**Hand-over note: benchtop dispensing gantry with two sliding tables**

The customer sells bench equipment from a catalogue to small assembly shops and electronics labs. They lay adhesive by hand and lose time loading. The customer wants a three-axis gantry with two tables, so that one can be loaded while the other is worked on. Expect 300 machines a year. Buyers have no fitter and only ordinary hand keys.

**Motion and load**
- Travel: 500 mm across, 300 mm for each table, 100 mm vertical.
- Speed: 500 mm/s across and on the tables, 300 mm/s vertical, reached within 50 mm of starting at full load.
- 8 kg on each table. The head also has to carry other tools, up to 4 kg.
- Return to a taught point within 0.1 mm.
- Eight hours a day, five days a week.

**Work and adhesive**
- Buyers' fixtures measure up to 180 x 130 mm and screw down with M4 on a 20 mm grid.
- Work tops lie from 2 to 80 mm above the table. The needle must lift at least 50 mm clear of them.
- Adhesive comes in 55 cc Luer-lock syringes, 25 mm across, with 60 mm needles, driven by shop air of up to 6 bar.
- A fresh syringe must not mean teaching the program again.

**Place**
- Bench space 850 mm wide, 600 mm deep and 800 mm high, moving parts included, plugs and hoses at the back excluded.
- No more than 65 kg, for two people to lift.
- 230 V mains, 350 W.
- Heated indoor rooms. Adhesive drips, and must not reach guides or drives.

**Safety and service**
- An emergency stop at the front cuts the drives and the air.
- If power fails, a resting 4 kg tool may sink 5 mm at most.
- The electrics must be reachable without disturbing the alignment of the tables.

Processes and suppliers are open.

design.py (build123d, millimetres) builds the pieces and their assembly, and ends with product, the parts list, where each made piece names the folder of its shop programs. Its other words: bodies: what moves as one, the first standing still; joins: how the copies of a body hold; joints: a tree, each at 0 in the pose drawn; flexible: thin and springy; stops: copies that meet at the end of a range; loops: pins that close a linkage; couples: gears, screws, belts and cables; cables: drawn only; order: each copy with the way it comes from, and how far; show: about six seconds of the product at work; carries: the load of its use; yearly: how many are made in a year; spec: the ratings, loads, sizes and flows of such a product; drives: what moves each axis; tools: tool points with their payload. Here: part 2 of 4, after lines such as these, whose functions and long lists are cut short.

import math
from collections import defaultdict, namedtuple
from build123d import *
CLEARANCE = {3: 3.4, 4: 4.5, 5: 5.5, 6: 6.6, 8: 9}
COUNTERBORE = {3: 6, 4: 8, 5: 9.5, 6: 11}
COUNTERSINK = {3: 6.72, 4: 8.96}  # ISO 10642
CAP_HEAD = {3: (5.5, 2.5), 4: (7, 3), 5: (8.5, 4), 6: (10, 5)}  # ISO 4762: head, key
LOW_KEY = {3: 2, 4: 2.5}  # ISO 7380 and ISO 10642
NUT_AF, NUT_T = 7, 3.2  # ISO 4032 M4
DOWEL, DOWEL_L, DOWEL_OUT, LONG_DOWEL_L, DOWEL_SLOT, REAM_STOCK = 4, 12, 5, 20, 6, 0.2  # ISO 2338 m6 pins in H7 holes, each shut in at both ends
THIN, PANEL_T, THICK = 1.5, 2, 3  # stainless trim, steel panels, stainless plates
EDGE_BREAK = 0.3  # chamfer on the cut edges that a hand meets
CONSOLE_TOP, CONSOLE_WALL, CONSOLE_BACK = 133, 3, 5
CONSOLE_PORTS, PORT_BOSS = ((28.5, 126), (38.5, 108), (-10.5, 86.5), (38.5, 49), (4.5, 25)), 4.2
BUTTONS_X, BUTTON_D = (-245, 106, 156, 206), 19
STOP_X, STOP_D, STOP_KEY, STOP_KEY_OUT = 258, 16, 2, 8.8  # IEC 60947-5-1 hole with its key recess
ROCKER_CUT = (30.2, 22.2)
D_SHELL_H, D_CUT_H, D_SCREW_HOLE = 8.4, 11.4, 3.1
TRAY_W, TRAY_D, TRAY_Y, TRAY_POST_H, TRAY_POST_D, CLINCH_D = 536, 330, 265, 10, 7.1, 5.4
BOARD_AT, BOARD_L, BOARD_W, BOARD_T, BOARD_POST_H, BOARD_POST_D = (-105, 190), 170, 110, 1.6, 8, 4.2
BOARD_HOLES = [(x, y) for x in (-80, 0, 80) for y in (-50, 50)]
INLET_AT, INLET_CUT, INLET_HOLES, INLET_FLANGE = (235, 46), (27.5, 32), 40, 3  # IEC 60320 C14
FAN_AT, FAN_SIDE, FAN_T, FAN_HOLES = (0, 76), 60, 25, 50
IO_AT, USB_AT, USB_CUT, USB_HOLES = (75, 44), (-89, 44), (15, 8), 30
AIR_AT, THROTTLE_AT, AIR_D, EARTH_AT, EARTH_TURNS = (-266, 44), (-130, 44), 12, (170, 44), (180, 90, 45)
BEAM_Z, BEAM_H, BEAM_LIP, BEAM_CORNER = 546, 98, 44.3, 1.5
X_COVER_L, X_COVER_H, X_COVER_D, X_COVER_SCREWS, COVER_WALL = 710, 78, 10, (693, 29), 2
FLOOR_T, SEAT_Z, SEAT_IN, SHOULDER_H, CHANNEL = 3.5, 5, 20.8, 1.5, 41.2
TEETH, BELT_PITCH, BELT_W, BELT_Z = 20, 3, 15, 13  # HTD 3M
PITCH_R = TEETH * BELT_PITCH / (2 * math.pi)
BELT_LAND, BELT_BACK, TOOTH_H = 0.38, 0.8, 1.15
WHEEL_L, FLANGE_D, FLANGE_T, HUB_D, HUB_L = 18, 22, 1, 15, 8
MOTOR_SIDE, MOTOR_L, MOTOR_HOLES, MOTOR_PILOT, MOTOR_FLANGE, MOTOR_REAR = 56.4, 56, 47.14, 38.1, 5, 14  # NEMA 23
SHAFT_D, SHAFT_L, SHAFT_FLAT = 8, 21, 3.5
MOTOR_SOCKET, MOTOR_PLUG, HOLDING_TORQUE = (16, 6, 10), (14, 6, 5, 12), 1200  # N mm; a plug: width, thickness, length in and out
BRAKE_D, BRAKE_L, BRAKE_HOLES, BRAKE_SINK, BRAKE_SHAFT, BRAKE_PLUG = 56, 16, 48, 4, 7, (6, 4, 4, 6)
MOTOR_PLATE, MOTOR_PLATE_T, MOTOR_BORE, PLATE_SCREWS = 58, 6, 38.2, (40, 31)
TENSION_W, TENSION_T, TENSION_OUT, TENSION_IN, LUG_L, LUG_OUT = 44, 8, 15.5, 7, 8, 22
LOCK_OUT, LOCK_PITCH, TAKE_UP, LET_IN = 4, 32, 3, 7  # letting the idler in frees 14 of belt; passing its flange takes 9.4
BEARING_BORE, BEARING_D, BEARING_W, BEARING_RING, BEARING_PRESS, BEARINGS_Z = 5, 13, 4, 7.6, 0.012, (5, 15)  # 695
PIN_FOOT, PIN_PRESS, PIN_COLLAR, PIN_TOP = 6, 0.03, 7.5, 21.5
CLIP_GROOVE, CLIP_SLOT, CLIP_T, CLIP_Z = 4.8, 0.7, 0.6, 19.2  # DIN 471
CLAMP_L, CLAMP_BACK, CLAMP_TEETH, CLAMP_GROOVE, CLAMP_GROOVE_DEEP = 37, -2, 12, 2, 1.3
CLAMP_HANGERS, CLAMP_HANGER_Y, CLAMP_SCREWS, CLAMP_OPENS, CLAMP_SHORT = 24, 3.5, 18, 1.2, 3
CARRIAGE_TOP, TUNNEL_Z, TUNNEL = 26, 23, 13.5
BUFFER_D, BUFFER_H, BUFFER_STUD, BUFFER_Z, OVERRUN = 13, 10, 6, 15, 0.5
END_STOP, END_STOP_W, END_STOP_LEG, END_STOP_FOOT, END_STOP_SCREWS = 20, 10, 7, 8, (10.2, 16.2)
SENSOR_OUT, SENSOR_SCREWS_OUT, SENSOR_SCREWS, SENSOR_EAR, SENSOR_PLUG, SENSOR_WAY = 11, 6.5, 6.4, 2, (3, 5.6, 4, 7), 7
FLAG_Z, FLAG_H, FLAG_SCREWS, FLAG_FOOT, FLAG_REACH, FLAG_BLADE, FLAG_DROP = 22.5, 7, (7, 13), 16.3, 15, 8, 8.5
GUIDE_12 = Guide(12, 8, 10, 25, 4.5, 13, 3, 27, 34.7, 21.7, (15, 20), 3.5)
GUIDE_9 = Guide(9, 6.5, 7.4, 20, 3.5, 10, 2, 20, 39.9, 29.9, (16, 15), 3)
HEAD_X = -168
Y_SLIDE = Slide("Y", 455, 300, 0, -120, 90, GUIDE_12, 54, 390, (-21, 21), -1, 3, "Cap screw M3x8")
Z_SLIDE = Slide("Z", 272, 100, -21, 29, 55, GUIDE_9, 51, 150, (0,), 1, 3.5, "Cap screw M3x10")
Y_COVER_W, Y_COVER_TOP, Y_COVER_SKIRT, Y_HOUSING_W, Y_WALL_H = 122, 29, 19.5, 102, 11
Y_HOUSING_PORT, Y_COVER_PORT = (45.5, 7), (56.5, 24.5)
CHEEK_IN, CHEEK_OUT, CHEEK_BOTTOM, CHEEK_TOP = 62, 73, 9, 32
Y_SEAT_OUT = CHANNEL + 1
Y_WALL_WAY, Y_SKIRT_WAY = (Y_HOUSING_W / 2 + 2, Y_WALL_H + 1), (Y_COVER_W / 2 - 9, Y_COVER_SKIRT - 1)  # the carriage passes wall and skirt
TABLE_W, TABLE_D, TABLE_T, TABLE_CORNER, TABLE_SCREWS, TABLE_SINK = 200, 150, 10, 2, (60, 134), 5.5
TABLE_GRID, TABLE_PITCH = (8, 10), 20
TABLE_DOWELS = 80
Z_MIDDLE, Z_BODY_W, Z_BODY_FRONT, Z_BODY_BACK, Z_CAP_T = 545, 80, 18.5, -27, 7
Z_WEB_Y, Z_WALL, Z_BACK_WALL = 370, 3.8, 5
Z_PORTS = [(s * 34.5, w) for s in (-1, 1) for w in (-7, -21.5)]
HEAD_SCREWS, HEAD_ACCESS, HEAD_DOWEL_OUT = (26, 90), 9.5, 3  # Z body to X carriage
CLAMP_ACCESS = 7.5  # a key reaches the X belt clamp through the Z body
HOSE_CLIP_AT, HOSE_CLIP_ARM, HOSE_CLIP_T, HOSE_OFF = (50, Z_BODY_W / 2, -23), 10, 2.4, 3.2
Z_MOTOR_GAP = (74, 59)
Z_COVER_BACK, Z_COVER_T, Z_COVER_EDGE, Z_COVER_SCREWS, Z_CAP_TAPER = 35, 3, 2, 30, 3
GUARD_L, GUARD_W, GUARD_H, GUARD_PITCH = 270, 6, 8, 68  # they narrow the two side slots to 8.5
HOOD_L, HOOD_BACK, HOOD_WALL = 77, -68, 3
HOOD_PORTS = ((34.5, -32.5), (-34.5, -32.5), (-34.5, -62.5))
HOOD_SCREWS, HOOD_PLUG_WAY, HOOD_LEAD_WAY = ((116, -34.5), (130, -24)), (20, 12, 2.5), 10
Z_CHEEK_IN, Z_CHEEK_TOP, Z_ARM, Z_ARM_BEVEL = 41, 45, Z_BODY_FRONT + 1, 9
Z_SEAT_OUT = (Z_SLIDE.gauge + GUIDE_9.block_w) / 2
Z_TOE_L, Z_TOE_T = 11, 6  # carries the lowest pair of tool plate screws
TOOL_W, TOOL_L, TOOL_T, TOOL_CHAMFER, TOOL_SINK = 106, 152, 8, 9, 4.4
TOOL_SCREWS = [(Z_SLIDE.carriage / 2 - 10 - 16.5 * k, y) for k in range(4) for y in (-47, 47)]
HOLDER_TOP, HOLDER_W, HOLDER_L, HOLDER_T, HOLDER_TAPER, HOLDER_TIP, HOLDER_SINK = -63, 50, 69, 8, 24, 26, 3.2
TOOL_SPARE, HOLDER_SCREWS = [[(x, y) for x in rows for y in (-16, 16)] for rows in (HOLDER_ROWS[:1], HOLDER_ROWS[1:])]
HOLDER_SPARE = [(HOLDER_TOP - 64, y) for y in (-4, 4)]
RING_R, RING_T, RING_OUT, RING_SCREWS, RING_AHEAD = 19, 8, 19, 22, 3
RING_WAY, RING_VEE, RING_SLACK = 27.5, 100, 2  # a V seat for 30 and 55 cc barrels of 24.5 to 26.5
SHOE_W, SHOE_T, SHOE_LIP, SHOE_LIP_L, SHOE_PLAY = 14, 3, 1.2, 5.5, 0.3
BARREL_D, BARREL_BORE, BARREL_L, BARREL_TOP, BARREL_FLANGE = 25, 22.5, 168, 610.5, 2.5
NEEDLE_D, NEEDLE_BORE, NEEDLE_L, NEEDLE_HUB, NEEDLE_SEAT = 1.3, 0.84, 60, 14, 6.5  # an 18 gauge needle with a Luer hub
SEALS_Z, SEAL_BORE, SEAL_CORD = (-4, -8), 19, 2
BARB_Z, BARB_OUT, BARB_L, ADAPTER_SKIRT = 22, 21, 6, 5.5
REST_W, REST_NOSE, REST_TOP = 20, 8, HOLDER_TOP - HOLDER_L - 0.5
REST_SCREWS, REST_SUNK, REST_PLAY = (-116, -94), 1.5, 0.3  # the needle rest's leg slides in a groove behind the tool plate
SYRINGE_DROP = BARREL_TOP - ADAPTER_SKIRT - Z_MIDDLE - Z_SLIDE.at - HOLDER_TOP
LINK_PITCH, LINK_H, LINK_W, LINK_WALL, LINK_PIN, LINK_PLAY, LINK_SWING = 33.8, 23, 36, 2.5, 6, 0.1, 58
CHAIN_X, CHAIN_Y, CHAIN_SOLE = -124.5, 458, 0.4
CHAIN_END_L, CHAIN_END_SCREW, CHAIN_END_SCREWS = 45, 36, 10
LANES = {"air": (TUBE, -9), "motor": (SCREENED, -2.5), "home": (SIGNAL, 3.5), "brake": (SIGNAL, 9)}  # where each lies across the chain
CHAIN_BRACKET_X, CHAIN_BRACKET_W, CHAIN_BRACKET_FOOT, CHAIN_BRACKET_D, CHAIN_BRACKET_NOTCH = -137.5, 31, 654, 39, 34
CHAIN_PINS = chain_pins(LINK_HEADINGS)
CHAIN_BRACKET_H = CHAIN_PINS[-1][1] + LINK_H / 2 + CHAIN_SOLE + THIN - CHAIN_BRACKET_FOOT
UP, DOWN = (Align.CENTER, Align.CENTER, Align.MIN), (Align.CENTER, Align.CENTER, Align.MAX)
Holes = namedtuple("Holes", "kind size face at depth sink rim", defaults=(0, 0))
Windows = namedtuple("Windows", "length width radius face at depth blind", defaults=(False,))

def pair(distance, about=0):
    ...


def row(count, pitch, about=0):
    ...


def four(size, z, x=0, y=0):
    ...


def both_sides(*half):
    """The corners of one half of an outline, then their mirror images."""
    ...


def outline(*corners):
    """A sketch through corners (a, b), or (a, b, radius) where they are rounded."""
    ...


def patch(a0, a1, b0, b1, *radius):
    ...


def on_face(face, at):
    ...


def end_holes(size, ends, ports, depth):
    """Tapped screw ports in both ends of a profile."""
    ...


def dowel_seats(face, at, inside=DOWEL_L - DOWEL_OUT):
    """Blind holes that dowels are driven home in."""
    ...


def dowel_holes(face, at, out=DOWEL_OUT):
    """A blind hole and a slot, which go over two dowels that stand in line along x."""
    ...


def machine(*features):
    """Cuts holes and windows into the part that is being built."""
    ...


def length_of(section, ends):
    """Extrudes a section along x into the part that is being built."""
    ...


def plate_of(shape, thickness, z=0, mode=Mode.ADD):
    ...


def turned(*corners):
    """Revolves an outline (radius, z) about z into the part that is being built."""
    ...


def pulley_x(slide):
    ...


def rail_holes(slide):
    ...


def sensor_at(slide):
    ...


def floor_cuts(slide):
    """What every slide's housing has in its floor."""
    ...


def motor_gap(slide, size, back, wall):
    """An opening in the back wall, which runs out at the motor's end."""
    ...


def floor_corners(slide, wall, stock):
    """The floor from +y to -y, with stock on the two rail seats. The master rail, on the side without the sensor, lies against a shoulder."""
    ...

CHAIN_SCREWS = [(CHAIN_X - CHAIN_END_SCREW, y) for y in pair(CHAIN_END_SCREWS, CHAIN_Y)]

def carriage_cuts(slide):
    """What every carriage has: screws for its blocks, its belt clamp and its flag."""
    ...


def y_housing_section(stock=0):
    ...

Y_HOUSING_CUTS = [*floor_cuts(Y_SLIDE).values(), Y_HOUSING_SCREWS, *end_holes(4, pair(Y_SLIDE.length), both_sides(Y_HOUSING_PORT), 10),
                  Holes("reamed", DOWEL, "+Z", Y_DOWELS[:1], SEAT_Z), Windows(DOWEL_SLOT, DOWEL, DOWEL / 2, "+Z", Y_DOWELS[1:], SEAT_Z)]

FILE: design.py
def make_y_housing():
    with BuildPart() as housing:
        length_of(y_housing_section(), pair(Y_SLIDE.length))
        machine(*Y_HOUSING_CUTS)
    return housing.part


def y_cover_section():
    w = Y_COVER_W / 2
    return outline(*both_sides((w - 8, Y_COVER_TOP - COVER_WALL, 1), (w - 8, Y_COVER_SKIRT, 1), (w, Y_COVER_SKIRT, 0.5), (w, Y_COVER_TOP, 2)))


Y_COVER_CUTS = end_holes(3, pair(Y_SLIDE.length), both_sides(Y_COVER_PORT), 8)


def make_y_cover():
    with BuildPart() as cover:
        length_of(y_cover_section(), pair(Y_SLIDE.length))
        machine(*Y_COVER_CUTS)
    return cover.part


def y_end_blank():
    with BuildSketch() as blank:
        add(patch(*pair(Y_COVER_W), 0.3, Y_COVER_TOP, 2))
        for size, port in ((4, Y_HOUSING_PORT), (3, Y_COVER_PORT)):
            with Locations(*both_sides(port)):
                Circle(CLEARANCE[size] / 2, mode=Mode.SUBTRACT)
    return blank.sketch


def make_y_end_plate():
    with BuildPart() as plate:
        plate_of(y_end_blank(), THIN)
    return plate.part


def y_carriage_section():
    """It dips under the cover's skirt, and rises outside it as the table's two cheeks."""
    seat, (wall, over), (skirt, under) = SEAT_Z + GUIDE_12.top, Y_WALL_WAY, Y_SKIRT_WAY
    return outline(*both_sides((TUNNEL, TUNNEL_Z), (TUNNEL, seat), (Y_SEAT_OUT, seat), (Y_SEAT_OUT, over), (wall, over), (wall, CHEEK_BOTTOM),
                               (CHEEK_OUT, CHEEK_BOTTOM), (CHEEK_OUT, CHEEK_TOP), (CHEEK_IN, CHEEK_TOP), (CHEEK_IN, under), (skirt, under), (skirt, CARRIAGE_TOP)))


TABLE_PINS = dowel_seats("+Z", [(x, TABLE_SCREWS[1] / 2, CHEEK_TOP) for x in pair(TABLE_DOWELS)])
Y_CARRIAGE_CUTS = [*carriage_cuts(Y_SLIDE).values(), TABLE_PINS, Holes("blind", 5, "+Z", four(TABLE_SCREWS, CHEEK_TOP), 10)]


def make_y_carriage():
    with BuildPart() as carriage:
        length_of(y_carriage_section(), pair(Y_SLIDE.carriage))
        machine(*Y_CARRIAGE_CUTS)
    return carriage.part


def table_outline():
    return patch(*pair(TABLE_D), *pair(TABLE_W), TABLE_CORNER)


TABLE_BOLTS = Holes("bored", 5, "+Z", four(TABLE_SCREWS, TABLE_T), TABLE_T, TABLE_SINK, EDGE_BREAK)
TABLE_POINTS = [(x, y, TABLE_T) for x in row(TABLE_GRID[0], TABLE_PITCH) for y in row(TABLE_GRID[1], TABLE_PITCH)]
TABLE_THREADS = Holes("tapped", 4, "+Z", [p for p in TABLE_POINTS if all(math.dist(p, bolt) > COUNTERBORE[5] for bolt in TABLE_BOLTS.at)], TABLE_T, rim=EDGE_BREAK)
TABLE_CUTS = [TABLE_BOLTS, TABLE_THREADS, *dowel_holes("-Z", [(x, y, 0) for x, y, _ in TABLE_PINS.at])]


def make_table():
    with BuildPart() as table:
        plate_of(table_outline(), TABLE_T)
        chamfer(table.faces().filter_by(Axis.Z).edges(), EDGE_BREAK)
        machine(*TABLE_CUTS)
    return table.part


# ================================================================ shared drive pieces
def motor_plate_outline():
    return patch(*pair(MOTOR_PLATE), *pair(MOTOR_PLATE), 3)


MOTOR_PLATE_CUTS = [Windows(MOTOR_BORE, MOTOR_BORE, MOTOR_BORE / 2, "+Z", [(0, 0, MOTOR_PLATE_T)], MOTOR_PLATE_T),  # NEMA 23 pilot
                    Holes("tapped", 5, "+Z", four((MOTOR_HOLES, MOTOR_HOLES), MOTOR_PLATE_T), MOTOR_PLATE_T),
                    Holes("tapped", 4, "+Z", four(PLATE_SCREWS, MOTOR_PLATE_T), MOTOR_PLATE_T)]


def make_motor_plate():
    with BuildPart() as plate:
        plate_of(motor_plate_outline(), MOTOR_PLATE_T)
        machine(*MOTOR_PLATE_CUTS)
    return plate.part


def tension_outline():
    return patch(-TENSION_OUT, TENSION_IN, *pair(TENSION_W), 1)


TENSION_CUTS = [Holes("reamed", PIN_FOOT, "+Z", [(0, 0, TENSION_T)], TENSION_T),
                Holes("tapped", 4, "+Z", [(-LOCK_OUT, y, TENSION_T) for y in pair(LOCK_PITCH)], TENSION_T),
                Holes("blind", 4, "-X", [(-TENSION_OUT, 0, TENSION_T / 2)], 8.5)]


def make_tension_block():
    with BuildPart() as block:
        plate_of(tension_outline(), TENSION_T)
        machine(*TENSION_CUTS)
    return block.part


def lug_outline():
    return patch(*pair(LUG_L), *pair(TENSION_W), 1)


JACK_HOLE = Holes("plain", CLEARANCE[4], "-X", [(-LUG_L / 2, 0, TENSION_T / 2)], LUG_L)  # a spanner reaches the jack bolt through the floor's notch
LUG_CUTS = [JACK_HOLE, Holes("tapped", 4, "+Z", [(0, y, TENSION_T) for y in pair(PLATE_SCREWS[1])], TENSION_T)]


def make_jack_lug():
    with BuildPart() as lug:
        plate_of(lug_outline(), TENSION_T)
        machine(*LUG_CUTS)
    return lug.part


END_STOP_HOLES = Holes("plain", CLEARANCE[3], "+Z", [(x, 0, END_STOP_FOOT) for x in END_STOP_SCREWS], END_STOP_FOOT)
BUFFER_THREAD = Holes("tapped", 4, "-X", [(0, 0, BUFFER_Z)], END_STOP_LEG)


def make_end_stop():
    with BuildPart() as stop:
        plate_of(patch(0, END_STOP, *pair(END_STOP_W)), END_STOP_FOOT)
        plate_of(patch(0, END_STOP_LEG, *pair(END_STOP_W)), END_STOP)
        machine(END_STOP_HOLES, BUFFER_THREAD)
    return stop.part


PIN_BOTTOM, PIN_LEAD, PIN_SEAT = 0.5 - TENSION_T, 0.4, BEARING_BORE - 0.01


def make_idler_pin():
    foot, collar, seat, groove = (PIN_FOOT + PIN_PRESS) / 2, PIN_COLLAR / 2, PIN_SEAT / 2, CLIP_GROOVE / 2
    with BuildPart() as pin:
        turned((0, PIN_BOTTOM), (foot, PIN_BOTTOM), (foot, 0), (collar, 0), (collar, BEARINGS_Z[0]), (seat, BEARINGS_Z[0]), (seat, CLIP_Z), (groove, CLIP_Z),
               (groove, CLIP_Z + CLIP_SLOT), (seat, CLIP_Z + CLIP_SLOT), (seat, PIN_TOP), (0, PIN_TOP))
        rims = pin.edges().filter_by(GeomType.CIRCLE).sort_by(Axis.Z)
        chamfer([rims[0], rims[-1]], PIN_LEAD)
    return pin.part


CLAMP_FACE, CLAMP_FOOT = PITCH_R - BELT_LAND, BELT_Z - BELT_W / 2
CLAMP_H = TUNNEL_Z - THIN - CLAMP_FOOT
CLAMP_GROOVES = row(CLAMP_TEETH, BELT_PITCH)
CLAMP_CUTS = [Holes("blind", 3, "+Z", [(x, CLAMP_HANGER_Y, CLAMP_H) for x in pair(CLAMP_HANGERS)], 7)]


def clamp_outline():
    return patch(*pair(CLAMP_L), CLAMP_BACK, CLAMP_FACE)


def make_belt_clamp():
    with BuildPart() as clamp:
        plate_of(clamp_outline(), CLAMP_H)
        with Locations(*[(x, CLAMP_FACE, 0) for x in CLAMP_GROOVES]):
            Box(CLAMP_GROOVE, 2 * CLAMP_GROOVE_DEEP, CLAMP_H, align=UP, mode=Mode.SUBTRACT)
        machine(*CLAMP_CUTS)
    return clamp.part


CLAMP_PLATE_Y, CLAMP_PLATE_BACK = PITCH_R + BELT_BACK, CLAMP_BACK - CLAMP_OPENS
CLAMP_PLATE_HOLES = Holes("plain", 4, "+Z", [(x, y, z + THIN) for x, y, z in CLAMP_CUTS[0].at], THIN)  # oversize, as the belt places the plate
CLAMP_PLATE_THREADS = Holes("tapped", 3, "-Y", [(x, CLAMP_PLATE_BACK - THIN, BELT_W / 2) for x in pair(CLAMP_SCREWS)], THIN)


def make_clamp_plate():
    """It straddles the clamp: two set screws in its short leg draw the long one against the belt, and squeeze the teeth into the grooves."""
    t, y, back, h = THIN, CLAMP_PLATE_Y, CLAMP_PLATE_BACK, CLAMP_H
    with BuildPart() as plate:
        length_of(outline((y, 0), (y + t, 0), (y + t, h + t, 2 * t), (back - t, h + t, 2 * t), (back - t, CLAMP_SHORT), (back, CLAMP_SHORT), (back, h, t), (y, h, t)), pair(CLAMP_L))
        machine(CLAMP_PLATE_HOLES, CLAMP_PLATE_THREADS)
    return plate.part


FLAG_HOLES = Holes("plain", CLEARANCE[3], "+X", [(THIN, y, 0) for y in FLAG_SCREWS], THIN)


def make_home_flag():
    t = THIN
    with BuildPart() as flag:
        plate_of(outline((0, FLAG_FOOT), (0, -t / 2, 2 * t), (FLAG_REACH, -t / 2), (FLAG_REACH, t / 2), (t, t / 2, t), (t, FLAG_FOOT)), FLAG_H, -FLAG_H / 2)
        plate_of(patch(FLAG_REACH - FLAG_BLADE, FLAG_REACH, *pair(t)), FLAG_DROP, -FLAG_DROP)
        machine(FLAG_HOLES)
    return flag.part


# ================================================================ head
def z_body_section(stock=0):
    w, inner = Z_BODY_W / 2, Z_BODY_W / 2 - Z_WALL
    wall = [(w, Z_BODY_BACK, 1), (w, -4), (w - 1.5, -4), (w - 1.5, 1), (w, 1), (w, Z_BODY_FRONT - 7), (w - 1.5, Z_BODY_FRONT, 0.5), (inner, Z_BODY_FRONT, 0.5)]
    with BuildSketch() as section:
        add(outline(*wall, *floor_corners(Z_SLIDE, inner, stock), *both_sides(*wall)[len(wall):]))
        add(patch(*pair(Z_MOTOR_GAP[1] + 2), Z_BODY_BACK + Z_BACK_WALL, 0, 1), mode=Mode.SUBTRACT)
    return section.sketch


HEAD_BOLTS = Holes("plain", CLEARANCE[5], "+Z", four(HEAD_SCREWS[::-1], Z_BODY_BACK + Z_BACK_WALL, BEAM_Z - Z_MIDDLE), Z_BACK_WALL)
HOSE_CLIP_THREAD = Holes("blind", 4, "+Y", [(*HOSE_CLIP_AT[:2], HOSE_CLIP_AT[2] + HOSE_CLIP_ARM)], 6)
Z_BODY_CUTS = [
    *floor_cuts(Z_SLIDE).values(), *dowel_holes("-Z", [(x, 0, Z_BODY_BACK) for x in pair(HEAD_SCREWS[1], BEAM_Z - Z_MIDDLE)], HEAD_DOWEL_OUT),
    Holes("plain", HEAD_ACCESS, "+Z", [(x, y, FLOOR_T) for x, y, _ in HEAD_BOLTS.at], FLOOR_T), HEAD_BOLTS,
    *[Holes("plain", CLAMP_ACCESS, face, [(BEAM_Z + CLAMP_HANGER_Y - Z_MIDDLE, y, z) for y in pair(CLAMP_HANGERS)], wall)
      for face, z, wall in (("+Z", FLOOR_T, FLOOR_T), ("-Z", Z_BODY_BACK, Z_BACK_WALL))],
    motor_gap(Z_SLIDE, Z_MOTOR_GAP, Z_BODY_BACK, Z_BACK_WALL), HOSE_CLIP_THREAD,
    *end_holes(4, pair(Z_SLIDE.length), Z_PORTS, 10.5)]


def make_z_body():
    with BuildPart() as body:
        length_of(z_body_section(), pair(Z_SLIDE.length))
        machine(*Z_BODY_CUTS)
    return body.part


def z_cover_section():
    return outline(*both_sides((Z_BODY_W / 2, 0), (Z_BODY_W / 2, Z_COVER_T, Z_COVER_EDGE)))


Z_COVER_L = Z_SLIDE.length + 2 * Z_CAP_T
Z_COVER_HOLES = Holes("plain", 3.6, "+Z", four((Z_COVER_L - Z_CAP_T, Z_COVER_SCREWS), Z_COVER_T), Z_COVER_T)


def make_z_cover():
    with BuildPart() as cover:
        length_of(z_cover_section(), pair(Z_COVER_L))
        ends = cover.faces().filter_by(Axis.X).edges()
        chamfer(ends - ends.group_by(Axis.Z)[0], EDGE_BREAK)
        machine(Z_COVER_HOLES)
    return cover.part


def make_slot_guard():
    with BuildPart() as guard:
        Box(GUARD_L, GUARD_W, GUARD_H)
    return guard.part


def z_cap_outline(back):
    return outline(*both_sides((Z_BODY_W / 2, back, 1), (Z_BODY_W / 2, Z_BODY_FRONT), (Z_BODY_W / 2 - Z_CAP_TAPER, Z_COVER_BACK)))


def z_cap_cuts(ports):
    return [Holes("sunk", 4, "+Z", [(*p, Z_CAP_T) for p in ports], Z_CAP_T), Holes("blind", 3, "+Y", [(x, Z_COVER_BACK, Z_CAP_T / 2) for x in pair(Z_COVER_SCREWS)], 6)]


Z_TOP_CUTS, Z_BOTTOM_CUTS = z_cap_cuts([*Z_PORTS, *HOOD_PORTS]), z_cap_cuts(Z_PORTS)


def make_z_top_cap():
    with BuildPart() as cap:
        plate_of(z_cap_outline(HOOD_BACK), Z_CAP_T)
        machine(*Z_TOP_CUTS)
    return cap.part


def make_z_bottom_cap():
    with BuildPart() as cap:
        plate_of(z_cap_outline(Z_BODY_BACK), Z_CAP_T)
        machine(*Z_BOTTOM_CUTS)
    return cap.part


def hood_section():
    w, inner = Z_BODY_W / 2, Z_BODY_W / 2 - HOOD_WALL
    with BuildSketch() as section:
        add(outline(*both_sides((w, HOOD_BACK, 1), (w, Z_BODY_BACK, 1), (inner, Z_BODY_BACK, 0.5), (inner, HOOD_BACK + HOOD_WALL))))
        with Locations(*HOOD_PORTS):
            RectangleRounded(2 * PORT_BOSS, 2 * PORT_BOSS, 1.5)
        for middle, width in ((-34, 2), (-44, 6), (-57, 2)):  # grooves down each side
            with Locations(*both_sides((w, middle))):
                Rectangle(2, width, mode=Mode.SUBTRACT)
    return section.sketch


HOOD_ENDS = (Z_SLIDE.length / 2 - HOOD_L, Z_SLIDE.length / 2)
HOOD_THREADS = Holes("tapped", 3, "-Z", [(*p, HOOD_BACK) for p in HOOD_SCREWS], 10)
HOOD_LEADS_Z = MOTOR_REAR / 2 - MOTOR_L - MOTOR_PLATE_T
HOOD_LEAD = Holes("plain", HOOD_LEAD_WAY, "+Y", [(sensor_at(Z_SLIDE)[0], Z_BODY_W / 2, HOOD_LEADS_Z)], HOOD_WALL)
HOOD_CUTS = [HOOD_THREADS, HOOD_LEAD, end_holes(4, HOOD_ENDS, HOOD_PORTS, 10.5)[1],
             Windows(*HOOD_PLUG_WAY, "+Y", [(pulley_x(Z_SLIDE), Z_BODY_W / 2, HOOD_LEADS_Z)], HOOD_WALL),
             Windows(BRAKE_D + 1, BRAKE_D + 1, (BRAKE_D + 1) / 2, "-Z", [(pulley_x(Z_SLIDE), 0, HOOD_BACK)], HOOD_WALL)]  # the brake goes on through the back


def make_z_motor_housing():
    with BuildPart() as hood:
        length_of(hood_section(), HOOD_ENDS)
        machine(*HOOD_CUTS)
    return hood.part


def z_carriage_section():
    seat, w = SEAT_Z + GUIDE_9.top, TOOL_W / 2
    return outline(*both_sides((TUNNEL, TUNNEL_Z), (TUNNEL, seat), (Z_SEAT_OUT, seat), (Z_SEAT_OUT, Z_ARM), (w - Z_ARM_BEVEL, Z_ARM), (w, Z_ARM + Z_ARM_BEVEL),
                               (w, Z_CHEEK_TOP), (Z_CHEEK_IN, Z_CHEEK_TOP), (Z_CHEEK_IN, CARRIAGE_TOP)))


Z_CARRIAGE_ENDS = (-Z_SLIDE.carriage / 2 - Z_TOE_L, Z_SLIDE.carriage / 2)
Z_CARRIAGE_CUTS = [*carriage_cuts(Z_SLIDE).values(), Holes("blind", 4, "+Z", [(*p, Z_CHEEK_TOP) for p in TOOL_SCREWS], 8)]


def make_z_carriage():
    with BuildPart() as carriage:
        length_of(z_carriage_section(), Z_CARRIAGE_ENDS)
        plate_of(patch(Z_CARRIAGE_ENDS[0], -Z_SLIDE.carriage / 2, *pair(TOOL_W)), Z_CHEEK_TOP - Z_TOE_T, mode=Mode.SUBTRACT)
        machine(*Z_CARRIAGE_CUTS)
    return carriage.part


def tool_plate_outline():
    top, w = Z_SLIDE.carriage / 2, TOOL_W / 2
    low = top - TOOL_L
    return outline((top, -w), (top, w), (low + TOOL_CHAMFER, w), (low, w - TOOL_CHAMFER), (low, TOOL_CHAMFER - w), (low + TOOL_CHAMFER, -w))


def rest_groove():
    return patch(-TOOL_L, TOOL_L, *pair(REST_W + REST_PLAY))


TOOL_BOLTS = Holes("bored", 4, "+Z", [(*p, TOOL_T) for p in TOOL_SCREWS], TOOL_T, TOOL_SINK, EDGE_BREAK)
REST_THREADS = Holes("tapped", 4, "+Z", [(x, 0, TOOL_T) for x in REST_SCREWS], TOOL_T)
TOOL_CUTS = [TOOL_BOLTS, REST_THREADS, Holes("tapped", 3, "+Z", [(*p, TOOL_T) for p in HOLDER_SCREWS + TOOL_SPARE], TOOL_T)]


def make_tool_plate():
    with BuildPart() as plate:
        plate_of(tool_plate_outline(), TOOL_T)
        plate_of(rest_groove(), REST_SUNK, mode=Mode.SUBTRACT)
        back, *_, front = plate.edges().group_by(Axis.Z)
        chamfer(back + front, EDGE_BREAK)
        machine(*TOOL_CUTS)
    return plate.part


def holder_outline():
    low, w, tip = HOLDER_TOP - HOLDER_L, HOLDER_W / 2, HOLDER_TIP / 2
    return outline((HOLDER_TOP, -w, 1), (HOLDER_TOP, w, 1), (low + HOLDER_TAPER, w, 5), (low, tip, 2), (low, -tip, 2), (low + HOLDER_TAPER, -w, 5))


HOLDER_BOLTS = Holes("bored", 3, "+Z", [(*p, HOLDER_T) for p in HOLDER_SCREWS], HOLDER_T, HOLDER_SINK)
RING_BOLTS = Holes("sunk", 3, "-Z", [(HOLDER_TOP - RING_T / 2, y, 0) for y in pair(RING_SCREWS)], HOLDER_T)
HOLDER_CUTS = [HOLDER_BOLTS, RING_BOLTS, Holes("tapped", 4, "+Z", [(*p, HOLDER_T) for p in HOLDER_SPARE], HOLDER_T)]


def make_holder_plate():
    with BuildPart() as plate:
        plate_of(holder_outline(), HOLDER_T)
        machine(*HOLDER_CUTS)
    return plate.part


def ring_outline():
    with BuildSketch() as shape:
        with Locations((0, -RING_AHEAD)):
            Circle(RING_R)
        add(patch(-RING_R, RING_R, -RING_AHEAD, RING_OUT))
    return shape.sketch


def ring_way():
    """Round in front, with a V at the back on which the barrel lies."""
    half, w = math.radians(RING_VEE / 2), RING_WAY / 2
    apex = BARREL_D / 2 / math.sin(half)
    return outline((0, apex, 6), *both_sides((w, apex - w / math.tan(half), 6), (w, -w - 1, w - 1)))


SHOE_BACK, SHOE_WAY = -BARREL_D / 2 - SHOE_T, SHOE_W + 2 * SHOE_PLAY
SHOE_POCKET = Windows(SHOE_WAY, SHOE_WAY, 2.2, "+Z", [(0, SHOE_BACK - RING_SLACK + SHOE_WAY / 2, RING_T)], RING_T)
RING_CUTS = [SHOE_POCKET, Holes("blind", 3, "+Y", [(x, RING_OUT, RING_T / 2) for x in pair(RING_SCREWS)], 7),
             Holes("tapped", 4, "-Y", [(0, -RING_R - RING_AHEAD, RING_T / 2)], 6)]


def make_holder_ring():
    with BuildPart() as ring:
        plate_of(ring_outline(), RING_T)
        plate_of(ring_way(), RING_T, mode=Mode.SUBTRACT)
        machine(*RING_CUTS)
    return ring.part


def make_clamp_shoe():
    """It spreads the thumb screw's force over the barrel; its two lips keep it in the ring."""
    r, low, high = BARREL_D / 2, -SHOE_PLAY - SHOE_LIP, RING_T + SHOE_PLAY + SHOE_LIP
    with BuildPart() as shoe:
        plate_of(outline(*both_sides((SHOE_W / 2, SHOE_BACK, 2), (SHOE_W / 2, 1.5 - r))), high - low, low)
        for z in (low, high - SHOE_LIP):
            plate_of(outline(*both_sides((SHOE_W / 2, SHOE_BACK - SHOE_LIP_L, 3), (SHOE_W / 2, -r))), SHOE_LIP, z)
        revolve(Plane.XZ * outline((0, low), (r, low), (r, high - 1.5), (r + 1, high), (0, high)), Axis.Z, mode=Mode.SUBTRACT)
    return shoe.part


REST_END, REST_OUT = REST_SCREWS[1] + SYRINGE_DROP + 8, TOOL_T + HOLDER_T + RING_OUT
REST_SLOT = Windows(REST_SCREWS[1] - REST_SCREWS[0] + SYRINGE_DROP + CLEARANCE[4], CLEARANCE[4], CLEARANCE[4] / 2, "+Z", [((sum(REST_SCREWS) + SYRINGE_DROP) / 2, 0, REST_SUNK)], THICK)
REST_SEAT = Holes("plain", NEEDLE_SEAT, "+X", [(REST_TOP, 0, REST_OUT)], THICK)


def make_needle_rest():
    """The needle's taper hub seats in its foot, so a fresh syringe finds the same place. With Z down, its screws are free below the Z body."""
    t, top, face = THICK, REST_TOP, REST_SUNK
    with BuildPart() as rest:
        side = outline((REST_END, face), (top, face, t), (top, REST_OUT + REST_NOSE), (top - t, REST_OUT + REST_NOSE), (top - t, face - t, 2 * t), (REST_END, face - t))
        extrude(Plane.XZ * side, REST_W / 2, both=True)
        fillet(rest.edges().filter_by(Axis.X).group_by(Axis.Z)[-1], REST_NOSE)
        machine(REST_SLOT, REST_SEAT)
    return rest.part


CHAIN_BRACKET_Y = Z_WEB_Y - HOOD_BACK
CHAIN_BRACKET_LEG = Holes("plain", CLEARANCE[3], "+Y", [(HEAD_X - v - CHAIN_BRACKET_X, THIN, Z_MIDDLE + u - CHAIN_BRACKET_FOOT) for u, v in HOOD_SCREWS], THIN)
CHAIN_BRACKET_TOP = Holes("plain", CLEARANCE[3], "+Z", [(CHAIN_PINS[-1][0] - CHAIN_END_SCREW - CHAIN_BRACKET_X, y - CHAIN_BRACKET_Y, CHAIN_BRACKET_H) for _, y in CHAIN_SCREWS], THIN)


def chain_bracket_notch():
    """Below the top cap the leg is cut back to the side of the motor housing, and round the brake."""
    edge = HEAD_X + Z_BODY_W / 2 - CHAIN_BRACKET_X
    with BuildSketch() as notch:
        add(outline((edge, 0), (CHAIN_BRACKET_W, 0), (CHAIN_BRACKET_W, CHAIN_BRACKET_NOTCH), (edge, CHAIN_BRACKET_NOTCH, 1)))
        with Locations((HEAD_X - CHAIN_BRACKET_X, Z_MIDDLE + pulley_x(Z_SLIDE) - CHAIN_BRACKET_FOOT)):
            Circle(BRAKE_D / 2 + 1.5)
    return notch.sketch


def make_chain_bracket():
    t, h = THIN, CHAIN_BRACKET_H
    with BuildPart() as bracket:
        length_of(outline((0, 0), (t, 0), (t, h - t, t), (CHAIN_BRACKET_D, h - t), (CHAIN_BRACKET_D, h), (0, h, 2 * t)), pair(CHAIN_BRACKET_W))
        extrude(Plane.XZ * chain_bracket_notch(), t, dir=(0, 1, 0), mode=Mode.SUBTRACT)
        machine(CHAIN_BRACKET_LEG, CHAIN_BRACKET_TOP)
    return bracket.part


BOARD_CORNER, BOARD_HOLE = 3, 3.2


def make_controller_board():
    with BuildPart() as board:
        plate_of(patch(*pair(BOARD_L), *pair(BOARD_W), BOARD_CORNER), BOARD_T)
        with Locations(*BOARD_HOLES):
            Hole(BOARD_HOLE / 2)
    return board.part


# ================================================================ bought parts
def hexagon(flats, length, z=0, mode=Mode.ADD):
    with BuildSketch() as shape:
        RegularPolygon(flats / 2, 6, major_radius=False)
    plate_of(shape.sketch, length, z, mode)


def block(length, width, z0, z1, x=0, y=0, mode=Mode.ADD):
    with Locations((x, y, z0)):
        Box(length, width, z1 - z0, align=UP, mode=mode)


def rod(d, z0, z1, *places, mode=Mode.ADD):
    with Locations(*[(p[0], p[1], z0) for p in places or [(0, 0)]]):
        Cylinder(d / 2, z1 - z0, align=UP, mode=mode)


def shank(d, length):
    return [(0, -length), (0.39 * d, -length), (d / 2, 0.11 * d - length)]


def make_cap_screw(d, length):
    head, key = CAP_HEAD[d]
    with BuildPart() as screw:
        turned(*shank(d, length), (d / 2, 0), (head / 2, 0), (head / 2, 0.9 * d), (0.45 * head, d), (0, d))
        hexagon(key, 0.55 * d, 0.45 * d, Mode.SUBTRACT)
    return screw.part


def make_button_screw(d, length):
    with BuildPart() as screw:
        turned(*shank(d, length), (d / 2, 0), (0.95 * d, 0), (0.95 * d, 0.08 * d), (0.76 * d, 0.4 * d, 0.7 * d), (0.4 * d, 0.55 * d), (0, 0.55 * d))
        hexagon(LOW_KEY[d], d, 0.2 * d, Mode.SUBTRACT)
    return screw.part


def make_sunk_screw(d, length):
    with BuildPart() as screw:
        turned(*shank(d, length), (d / 2, (d - COUNTERSINK[d]) / 2), (COUNTERSINK[d] / 2, 0), (0, 0))
        hexagon(LOW_KEY[d], d, -0.44 * d, Mode.SUBTRACT)
    return screw.part

def make_hexagon_bolt(d, length):
    with BuildPart() as bolt:
        turned(*shank(d, length), (d / 2, 0), (0, 0))
        hexagon(NUT_AF, 0.7 * d)
    return bolt.part


def make_set_screw():
    with BuildPart() as screw:
        turned(*shank(3, 4), (1.5, 0), (0, 0))
        hexagon(1.5, 2, -1.6, Mode.SUBTRACT)
    return screw.part


THUMB_L = 16


def make_thumb_screw():
    with BuildPart() as screw:
        turned(*shank(4, THUMB_L), (2, 0), (5, 0), (5, 6.5), (4.5, 7), (0, 7))
        with PolarLocations(5.2, 18):
            Cylinder(0.5, 7, align=UP, mode=Mode.SUBTRACT)
    return screw.part


def make_nut(d, flats, thickness):
    with BuildPart() as nut:
        hexagon(flats, thickness)
        Hole(d / 2)
    return nut.part


def make_lock_nut(d, flats, height):
    with BuildPart() as nut:
        hexagon(flats, 0.8 * d)
        turned((0, 0.8 * d), (flats / 2 - 0.2, 0.8 * d), (flats / 2 - 0.7, height), (0, height))
        Hole(d / 2)
    return nut.part


def make_clinch_nut():
    with BuildPart() as nut:
        rod(7.9, 0, 2)
        rod(CLINCH_D, -0.9, 0)
        Hole(2)
    return nut.part


def make_ring(bore, d, thickness):
    with BuildPart() as ring:
        Cylinder(d / 2, thickness, align=UP)
        Hole(bore / 2)
    return ring.part


def make_circlip():
    with BuildPart() as clip:
        rod(6.5, 0, CLIP_T, (-0.25, 0))
        plate_of(patch(1.5, 4.7, *pair(4.6), 1), CLIP_T)
        Hole(CLIP_GROOVE / 2)
        block(5, 0.5, 0, CLIP_T, x=2.5, mode=Mode.SUBTRACT)
        rod(1, 0, CLIP_T, (3.6, -1.25), (3.6, 1.25), mode=Mode.SUBTRACT)
    return clip.part


def make_dowel(length):
    with BuildPart() as pin:
        Cylinder(DOWEL / 2, length, align=UP)
        chamfer(pin.edges().filter_by(GeomType.CIRCLE), 0.4)
    return pin.part


def make_lead_plug(size):
    """It goes into a socket whose mouth is at the origin, looking up."""
    width, thickness, inside, outside = size
    with BuildPart() as plug:
        plate_of(keyed(width - 0.1, thickness - 0.1), inside + outside, -inside)
    return plug.part


def keyed(width, thickness):
    a, b = width / 2, thickness / 2
    return outline((-a, -b), (a, -b), (a, b - 1), (a - 1, b), (-a, b))


def socket_for(size, mouth):
    extrude(mouth * keyed(*size[:2]), size[2], dir=-Plane(mouth).z_dir, mode=Mode.SUBTRACT)


def make_slot_nut():
    with BuildPart() as nut:
        length_of(outline(*both_sides((3.5, -5), (5.3, -3.2), (5.3, 0), (2.95, 0), (2.95, 0.9))), pair(17))
        Hole(3)
    return nut.part


def make_stud(d, length, plate):
    """The steel part of a foot or buffer."""
    with BuildPart() as stud:
        turned(*shank(d, length), (d / 2, 0), (plate / 2, 0), (plate / 2, 2), (0, 2))
    return stud.part


def make_pad(d, tip, height):
    """The rubber part of a foot or buffer."""
    with BuildPart() as pad:
        turned((0, 2), (d / 2, 2), (tip / 2, height, 1), (0, height))
    return pad.part


def rail_section(guide, play=0):
    w, n, h = guide.width / 2 + play, guide.waist / 2 + play, guide.height
    return outline(*both_sides((w, 0), (w, 0.45 * h), (n, 0.58 * h), (n, 0.68 * h), (w, 0.8 * h), (w, 0.95 * h + play), (w - 0.05 * h, h + play)))


def make_rail(slide):
    with BuildPart() as rail:
        length_of(rail_section(slide.guide), pair(slide.rail))
        with Locations(*[(x, 0, slide.guide.height) for x in rail_holes(slide)]):
            CounterBoreHole(1.75, 3, slide.guide.sink)
    return rail.part


def make_guide_block(guide):
    with BuildPart() as runner:
        block(guide.steel_l, guide.block_w, guide.gap, guide.top)
        block(guide.block_l, guide.block_w - 0.8, guide.gap, guide.top - 0.5)  # end caps and wipers
        extrude(Plane.YZ * rail_section(guide, 0.05), guide.block_l, both=True, mode=Mode.SUBTRACT)
        rod(3, guide.top - guide.thread, guide.top, *four(guide.holes, 0), mode=Mode.SUBTRACT)
    return runner.part


def motor_section(relieved):
    with BuildSketch() as section:
        Rectangle(MOTOR_SIDE, MOTOR_SIDE)
        chamfer(section.vertices(), 3)
        if relieved:  # room for the screw heads
            with GridLocations(MOTOR_HOLES + 10, MOTOR_HOLES + 10, 2, 2):
                RectangleRounded(19.6, 19.6, 4.8, mode=Mode.SUBTRACT)
    return section.sketch


ROTOR_D = 35
SOCKET_Y, SOCKET_Z = -(MOTOR_SIDE + MOTOR_SOCKET[1]) / 2, MOTOR_REAR / 2 - MOTOR_L
MOTOR_MOUTH = on_face("-Y", (0, SOCKET_Y - MOTOR_SOCKET[1] / 2, SOCKET_Z)).location
BRAKE_SCREWS = [tuple(at.position)[:2] for at in PolarLocations(BRAKE_HOLES / 2, 3, 90)]
BRAKE_MOUTH = on_face("-Z", (0, -18, -BRAKE_L - 5)).location
BRAKE_DISC, BRAKE_GAP, BRAKE_HUB = 40, (-4.5, -2), 14


def make_motor_flange():
    with BuildPart() as flange:
        plate_of(motor_section(False), MOTOR_FLANGE, -MOTOR_FLANGE)
        rod(MOTOR_PILOT, 0, 1.6)
        Hole(SHAFT_D / 2 + 0.04)
        rod(5.2, -MOTOR_FLANGE, 0, *four((MOTOR_HOLES, MOTOR_HOLES), 0), mode=Mode.SUBTRACT)
    return flange.part


def make_motor_stator(braked=False):
    with BuildPart() as stator:
        plate_of(motor_section(True), MOTOR_L - MOTOR_FLANGE, -MOTOR_L)
        block(*MOTOR_SOCKET[:2], *pair(MOTOR_SOCKET[2], SOCKET_Z), y=SOCKET_Y)
        socket_for(MOTOR_PLUG, MOTOR_MOUTH)
        rod(ROTOR_D + 0.4, MOTOR_REAR - MOTOR_L, 0, mode=Mode.SUBTRACT)
        rod(SHAFT_D + 0.08, -MOTOR_L if braked else 2 - MOTOR_L, 0, mode=Mode.SUBTRACT)
        if braked:
            rod(3, -MOTOR_L, 5 - MOTOR_L, *BRAKE_SCREWS, mode=Mode.SUBTRACT)
    return stator.part


def make_motor_rotor(braked=False):
    rear = -MOTOR_L - BRAKE_SHAFT if braked else 3 - MOTOR_L
    with BuildPart() as rotor:
        rod(SHAFT_D, rear, SHAFT_L)
        chamfer(rotor.edges().filter_by(GeomType.CIRCLE), 0.5)
        rod(ROTOR_D, MOTOR_REAR - MOTOR_L + 0.1, -MOTOR_FLANGE - 0.1)
        for flat in [(4, SHAFT_L), (rear, -MOTOR_L)][:1 + braked]:
            block(SHAFT_D, SHAFT_D, *flat, y=SHAFT_FLAT + SHAFT_D / 2, mode=Mode.SUBTRACT)
    return rotor.part


def make_brake_body():
    """It hangs from the motor's rear face; springs press its armature on the disc until the coil is fed."""
    with BuildPart() as body:
        rod(BRAKE_D, -BRAKE_L, 0)
        chamfer(body.edges().filter_by(GeomType.CIRCLE), 0.5)
        rod(BRAKE_DISC + 1, *BRAKE_GAP, mode=Mode.SUBTRACT)
        Hole(BRAKE_HUB / 2 + 1)
        machine(Holes("bored", 3, "-Z", [(*p, -BRAKE_L) for p in BRAKE_SCREWS], BRAKE_L, BRAKE_SINK))
        with Locations(BRAKE_MOUTH):
            Box(BRAKE_PLUG[0] + 2, BRAKE_PLUG[1] + 2, 5, align=DOWN)
        socket_for(BRAKE_PLUG, BRAKE_MOUTH)
    return body.part


def make_brake_disc():
    with BuildSketch() as bore:
        Circle(SHAFT_D / 2 + 0.01)
        add(patch(*pair(SHAFT_D), SHAFT_FLAT + 0.01, SHAFT_D), mode=Mode.SUBTRACT)
    with BuildPart() as disc:
        rod(BRAKE_DISC, BRAKE_GAP[0] + 0.05, BRAKE_GAP[1] - 0.05)
        rod(BRAKE_HUB, -BRAKE_SHAFT, -0.2)
        plate_of(bore.sketch, BRAKE_SHAFT, -BRAKE_SHAFT, Mode.SUBTRACT)
    return disc.part


def toothed_wheel():
    """The flanged 20-tooth body of pulley and idler, about the middle of the belt."""
    with BuildSketch() as teeth:
        Circle(CLAMP_FACE)
        with PolarLocations(CLAMP_FACE, TEETH):
            Polygon((-1.25, -0.55), (0.2, -1.12), (0.2, 1.12), (-1.25, 0.55), align=None, mode=Mode.SUBTRACT)
    plate_of(teeth.sketch, WHEEL_L, -WHEEL_L / 2)
    for z in pair(WHEEL_L - FLANGE_T):
        rod(FLANGE_D, *pair(FLANGE_T, z))


SET_SCREW_Z = -(WHEEL_L + HUB_L) / 2


def make_drive_pulley():
    with BuildPart() as pulley:
        toothed_wheel()
        rod(HUB_D, *pair(HUB_L, SET_SCREW_Z))
        Hole(SHAFT_D / 2 + 0.01)
        machine(Holes("tapped", 3, "+X", [(HUB_D / 2, 0, SET_SCREW_Z)], HUB_D / 2), Holes("tapped", 3, "+Y", [(0, HUB_D / 2, SET_SCREW_Z)], HUB_D / 2))
    return pulley.part


def make_idler_pulley():
    with BuildPart() as idler:
        toothed_wheel()
        Hole(BEARING_D / 2 - 0.8)
        rod(BEARING_D - BEARING_PRESS, -WHEEL_L, BEARINGS_Z[0] + BEARING_W - BELT_Z, mode=Mode.SUBTRACT)
        rod(BEARING_D - BEARING_PRESS, BEARINGS_Z[1] - BELT_Z, WHEEL_L, mode=Mode.SUBTRACT)
    return idler.part


def belt_length(slide):
    return 4 * pulley_x(slide) + TEETH * BELT_PITCH


def belt_point(slide, s, inward):
    """The point s along the loop from the middle of the clamp, first toward the motor."""
    u, half, r = pulley_x(slide), belt_length(slide) / 2, PITCH_R - inward
    lap, s = divmod(s + slide.at + u, half)
    side, turn = 1 - 2 * (lap % 2), max(s - 2 * u, 0) / PITCH_R
    return side * (min(s - u, u) + r * math.sin(turn)), side * r * math.cos(turn)


def make_belt(slide):
    tooth = ((-1, BELT_LAND), (-0.5, BELT_LAND + TOOTH_H), (0.5, BELT_LAND + TOOTH_H), (1, BELT_LAND))
    inside = [belt_point(slide, (k + 0.5) * BELT_PITCH + s, h) for k in range(round(belt_length(slide) / BELT_PITCH)) for s, h in tooth]
    with BuildSketch() as back:
        SlotCenterToCenter(2 * pulley_x(slide), 2 * (PITCH_R + BELT_BACK))
    with BuildPart() as belt:
        loop = Face(back.wire(), [Wire.make_polygon(inside)])
        extrude(Pos(0, 0, -BELT_W / 2) * loop, BELT_W, dir=(0, 0, 1), clean=False)
    return belt.part


SENSOR_MOUTH = on_face("-Z", (0, 0, 0)).location


def make_home_sensor():
    with BuildPart() as sensor:
        block(6, 12, 0, 14)
        block(6, 5, 5, 14, mode=Mode.SUBTRACT)
        block(7, 12, 0, SENSOR_EAR, x=SENSOR_SCREWS_OUT)
        rod(3.3, 0, SENSOR_EAR, *[(SENSOR_SCREWS_OUT, y) for y in pair(SENSOR_SCREWS)], mode=Mode.SUBTRACT)
        socket_for(SENSOR_PLUG, SENSOR_MOUTH)
    return sensor.part


LINK_OUT, LINK_IN = LINK_W / 2, LINK_W / 2 - 2 * LINK_WALL


def chain_cheeks(eye, reach, outer, other=None, relief=0):
    """A pair of side plates, round about the pivot at eye: the outer ones have holes, the inner ones pins. They clear the neighbour's at other."""
    y0, y1 = (LINK_OUT - LINK_WALL + LINK_PLAY, LINK_OUT) if outer else (LINK_IN, LINK_IN + LINK_WALL - LINK_PLAY)
    with BuildSketch() as cheek:
        add(patch(min(eye, reach), max(eye, reach), *pair(LINK_H)))
        if relief:  # on the inside of the bend
            add(patch(*pair(2 * relief, reach), 0, LINK_H), mode=Mode.SUBTRACT)
        with Locations((eye, 0)):
            Circle(LINK_H / 2)
            if outer:
                Circle(LINK_PIN / 2 + LINK_PLAY, mode=Mode.SUBTRACT)
        if other is not None:
            with Locations((other, 0)):
                Circle(LINK_H / 2 + 0.5, mode=Mode.SUBTRACT)
    for side in (-1, 1):
        extrude(Plane.XZ.offset(-side * y0) * cheek.sketch, y1 - y0, dir=(0, side, 0))
        if not outer:
            with Locations(Plane((eye, side * y1, 0), z_dir=(0, side, 0))):
                Cylinder(LINK_PIN / 2, LINK_WALL - 0.5, align=UP)


def chain_middle(x0, x1):
    for y in pair(LINK_OUT + LINK_IN):
        block(x1 - x0, 2 * LINK_WALL, *pair(LINK_H), x=(x0 + x1) / 2, y=y)


def make_chain_link():
    clear, h = LINK_H / 2 + 0.7, LINK_H / 2
    with BuildPart() as link:
        chain_middle(clear, LINK_PITCH - clear)
        chain_cheeks(0, LINK_PITCH - 5, True, LINK_PITCH, 3.6)
        chain_cheeks(LINK_PITCH, 5, False, 0, 3.6)
        block(9, 2 * LINK_IN, h - LINK_WALL, h, x=LINK_PITCH / 2)  # the bar that snaps open
        block(9, 2 * LINK_IN, -h, LINK_WALL - h, x=LINK_PITCH / 2)
        block(LINK_PITCH - 1.2, 2 * LINK_IN - 0.6, -h, LINK_WALL - h, x=LINK_PITCH / 2)  # the back, which stops it bending the other way
    return link.part


CHAIN_END_HOLES, CHAIN_BOSS = [(-CHAIN_END_SCREW, y) for y in pair(CHAIN_END_SCREWS)], 6.6


def chain_comb(side):
    """The strain relief of an end bracket, which stands on its sole: each lead is gripped in a slot."""
    x = 1.5 - CHAIN_END_L
    block(3, 2 * LINK_IN, *sorted((side * LINK_H / 2, -side * 3)), x=x)
    for d, y in LANES.values():
        block(3, d, *sorted((side * d / 2, -side * 3)), x, y, Mode.SUBTRACT)


def make_chain_fixed_end():
    h = LINK_H / 2
    with BuildPart() as end:
        chain_middle(-CHAIN_END_L, -h - 0.7)
        chain_cheeks(0, -CHAIN_END_L, False)
        block(30, LINK_W, -h - CHAIN_SOLE, 2 - h - CHAIN_SOLE, x=15 - CHAIN_END_L)
        chain_comb(-1)
        rod(CLEARANCE[3], -LINK_H, 0, *CHAIN_END_HOLES, mode=Mode.SUBTRACT)
    return end.part


def make_chain_moving_end():
    h = LINK_H / 2
    with BuildPart() as end:
        chain_middle(-CHAIN_END_L, -h - 0.7)
        chain_cheeks(0, -CHAIN_END_L, True)
        block(30, LINK_W - 2, h - CHAIN_BOSS, h + CHAIN_SOLE, x=15 - CHAIN_END_L)
        chain_comb(1)
        rod(3, 0, LINK_H, *CHAIN_END_HOLES, mode=Mode.SUBTRACT)
    return end.part


def make_syringe_barrel():
    r, bore = BARREL_D / 2, BARREL_BORE / 2
    with BuildPart() as barrel:
        with BuildSketch():
            SlotOverall(48, BARREL_D + 2)
            Circle(bore, mode=Mode.SUBTRACT)
        extrude(amount=-BARREL_FLANGE)
        luer = [(a, z - BARREL_L) for a, z in ((1, 0), (2, 0), (2.24, 8), (4, 8), (4, 0), (5, 0), (5, 9))]  # ISO 80369-7 Luer lock, its thread left off
        turned(*luer, (r, 17 - BARREL_L, 3), (r, 0), (bore, 0), (bore, 18 - BARREL_L), (1, 9 - BARREL_L))
    return barrel.part


def make_needle():
    bore, seat, tip = NEEDLE_BORE / 2, NEEDLE_SEAT / 2, -NEEDLE_HUB - NEEDLE_L
    with BuildPart() as needle:
        turned((bore, tip), (NEEDLE_D / 2, tip), (NEEDLE_D / 2, -NEEDLE_HUB), (seat - (NEEDLE_HUB - 1) / 10, -NEEDLE_HUB), (seat + 0.1, 0), (seat + 0.1, 5),
               (3.9, 5), (3.9, 6), (2.18, 6), (1.94, -2), (bore, -8))
    return needle.part


def make_syringe_piston():
    r = BARREL_BORE / 2
    with BuildPart() as piston:
        turned((0, -20), (r, -12), (r, 0), (r - 1, 0), (r - 1, -11.5), (0, -18.5))
    return piston.part


def make_syringe_adapter():
    with BuildPart() as adapter:
        with BuildSketch(Plane.XY.offset(-ADAPTER_SKIRT)):
            SlotOverall(60, 30)
        extrude(amount=25)
        with BuildSketch(Plane.XZ):
            add(outline((0, -ADAPTER_SKIRT), (31, -ADAPTER_SKIRT), (31, 4.5), (14, 19.5), (0, 19.5)))
        revolve(axis=Axis.Z, mode=Mode.INTERSECT)
        turned((0, 19.5), (14, 19.5), (14, 25), (15.5, 25), (15.5, 36, 1.5), (0, 36))
        rod(49, -BARREL_FLANGE - 0.1, 0, mode=Mode.SUBTRACT)  # bayonet: the barrel's ears turn in behind two lips
        block(32, 32, -6, 0, mode=Mode.SUBTRACT)
        rod(BARREL_BORE - 0.5, -11, 0)
        for z in SEALS_Z:
            revolve(Plane.XZ * patch(SEAL_BORE / 2, BARREL_BORE / 2, *pair(SEAL_CORD + 0.4, z)), Axis.Z, mode=Mode.SUBTRACT)
        with Locations(Plane((0, 0, BARB_Z), z_dir=(-1, 0, 0))):
            Cylinder(2.5, BARB_OUT, align=UP)
            Cylinder(1.5, BARB_OUT + BARB_L, align=UP)  # spigot for 4 x 2.5 tube
            Cylinder(0.9, BARB_OUT + BARB_L, align=UP, mode=Mode.SUBTRACT)
        rod(4, -11, BARB_Z + 2, mode=Mode.SUBTRACT)
    return adapter.part


def make_o_ring():
    with BuildPart() as ring:
        Torus((SEAL_BORE + SEAL_CORD) / 2, SEAL_CORD / 2)
    return ring.part


BUTTON_DEEP, STOP_DEEP, ROCKER_DEEP, D_SUB_DEEP, INLET_DEEP, USB_DEEP, AIR_DEEP = 37, 34, 26, 10, 26, 24, 20


def make_button_body():
    with BuildPart() as body:
        turned((0, -30), (8.5, -30), (8.5, -16), (BUTTON_D / 2, -16), (BUTTON_D / 2, 0), (11, 0), (11, 1), (9.5, 2.2), (7.05, 2.2), (7.05, -1), (8, -1), (8, -4), (0, -4))
        for x in row(3, 5.5):
            block(0.5, 2.8, -BUTTON_DEEP, -30, x=x)
    return body.part


def make_button_cap():
    with BuildPart() as cap:
        turned((0, -4), (3, -4), (3, -2), (7.9, -2), (7.9, -1), (7, -1), (7, 2.4, 0.4), (0, 2.4))
    return cap.part


def make_stop_body():
    with BuildPart() as body:
        turned((0, -28), (7.5, -28), (7.5, -10), (STOP_D / 2, -10), (STOP_D / 2, 0), (10, 0), (10, 7, 1.2), (6.6, 7), (6.6, 1), (0, 1))
        block(STOP_KEY_OUT, STOP_KEY - 0.3, -2, 0, x=STOP_KEY_OUT / 2 + 0.4)  # the key that takes the twist
        for x, y, _ in four((7, 7), 0):
            block(2.8, 0.5, -STOP_DEEP, -28, x, y)
    return body.part


def make_stop_head():
    with BuildPart() as head:
        turned((0, 1), (3, 1), (3, 5), (6.5, 5), (6.5, 11), (12.5, 11, 1), (12.5, 20, 3), (0, 20))
    return head.part


def snap_catches(length, width, panel):
    """Two sprung barbs that catch behind the panel."""
    for side in (-1, 1):
        barb = outline((side * (length / 2 - 0.5), -panel - 0.05), (side * (length / 2 + 0.5), -panel - 0.05), (side * (length / 2 - 0.5), -panel - 8))
        extrude(Plane.XZ * barb, width / 2, both=True)


def make_rocker_housing():
    with BuildPart() as housing:
        plate_of(patch(*pair(32), *pair(25), 1), 2.2)
        plate_of(patch(*pair(ROCKER_CUT[0] - 0.3), *pair(ROCKER_CUT[1] - 0.3), 1.6), 17, -17)
        snap_catches(ROCKER_CUT[0], 10, CONSOLE_WALL)
        block(22.2, 17.2, -3, 3, mode=Mode.SUBTRACT)
        for x, y, _ in four((10, 8), 0):
            block(0.8, 6.3, -ROCKER_DEEP, -17, x, y)
    return housing.part


def make_rocker():
    with BuildPart() as rocker:
        extrude(Plane.XZ * outline((-11, -3), (11, -3), (11, 7, 0.8), (0, 4, 20), (-11, 3.2, 0.5)), 8.5, both=True)
    return rocker.part


def make_d_socket(size, ways):
    width, screws, _ = size
    with BuildPart() as socket:
        plate_of(patch(*pair(screws + 6), *pair(12.5), 1), 1, -1)
        plate_of(outline(*both_sides((width / 2 - 1.4, -D_SHELL_H / 2, 2), (width / 2, D_SHELL_H / 2, 2))), D_SUB_DEEP + 6, -D_SUB_DEEP)
        rod(5.5, -5, -1, *both_sides((screws / 2, 0)))
        rod(3, -5, 0, *both_sides((screws / 2, 0)), mode=Mode.SUBTRACT)
        rod(1.1, 1, 6, *[(x, y) for count, y in ((ways // 2 + 1, 1.42), (ways // 2, -1.42)) for x in row(count, 2.77)], mode=Mode.SUBTRACT)
    return socket.part


def make_jack_post():
    with BuildPart() as post:
        turned(*shank(3, 7), (1.5, 0), (0, 0))
        hexagon(5, 3.5)
        rod(2.8, 0.5, 3.5, mode=Mode.SUBTRACT)
    return post.part


def make_usb_socket():
    with BuildPart() as socket:
        with BuildSketch():
            SlotOverall(USB_HOLES + 9, 11)
        extrude(amount=-7)
        plate_of(patch(*pair(18), *pair(10), 2), USB_DEEP, -USB_DEEP)
        block(12.5, 5.1, -9, 0, mode=Mode.SUBTRACT)  # USB A
        block(11, 1.8, -9, -0.5, y=1)
        rod(3, -7, 0, *both_sides((USB_HOLES / 2, 0)), mode=Mode.SUBTRACT)
    return socket.part


def make_mains_inlet():
    with BuildPart() as inlet:
        plate_of(patch(*pair(50), *pair(36), 8), INLET_FLANGE)
        machine(Holes("sunk", 3, "+Z", both_sides((INLET_HOLES / 2, 0, INLET_FLANGE)), INLET_FLANGE))
        plate_of(patch(*pair(INLET_CUT[0] - 0.3), *pair(INLET_CUT[1] - 0.3), 2), 18, -18)
        plate_of(outline(*both_sides((12, -3, 2), (12, 8), (7, 13))), 17, -14, Mode.SUBTRACT)
        block(22, 8, 2, 3, y=-10, mode=Mode.SUBTRACT)  # fuse drawer
        for x, y in ((-7, 3), (0, 7), (7, 3)):
            block(2, 4, -INLET_DEEP, 0, x, y)
    return inlet.part


def make_fan_frame():
    with BuildPart() as frame:
        for z in (0, FAN_T - 4):
            plate_of(patch(*pair(FAN_SIDE), *pair(FAN_SIDE), 4), 4, z)
        rod(FAN_SIDE - 0.4, 0, FAN_T)
        Hole(28.5)
        rod(4.3, 0, FAN_T, *four((FAN_HOLES, FAN_HOLES), 0), mode=Mode.SUBTRACT)
        rod(31, 0, 3)
        with PolarLocations(22, 3):
            Box(14, 3, 3, align=UP)
    return frame.part


def make_fan_rotor():
    with BuildPart() as rotor:
        turned((0, 3), (3, 3), (3, 4), (15, 4), (15, FAN_T - 2, 2), (0, FAN_T - 2))
        with PolarLocations(20, 7), Locations(Location((0, 0, 13), (40, 0, 0))):
            Box(14, 18, 1)
    return rotor.part


def make_air_bulkhead():
    with BuildPart() as union:
        rod(AIR_D, 4 - AIR_DEEP, 0)
        hexagon(14, 5)
        rod(9, -AIR_DEEP, 9)
        Hole(2.05)
    return union.part


def push_in(*ports):
    """Fittings for 4 mm tube, each given by the way it looks and its mouth."""
    with Locations(*[on_face(*port) for port in ports]):
        Cylinder(4.5, 8, align=DOWN)
        Cylinder(2.05, 6, align=DOWN, mode=Mode.SUBTRACT)
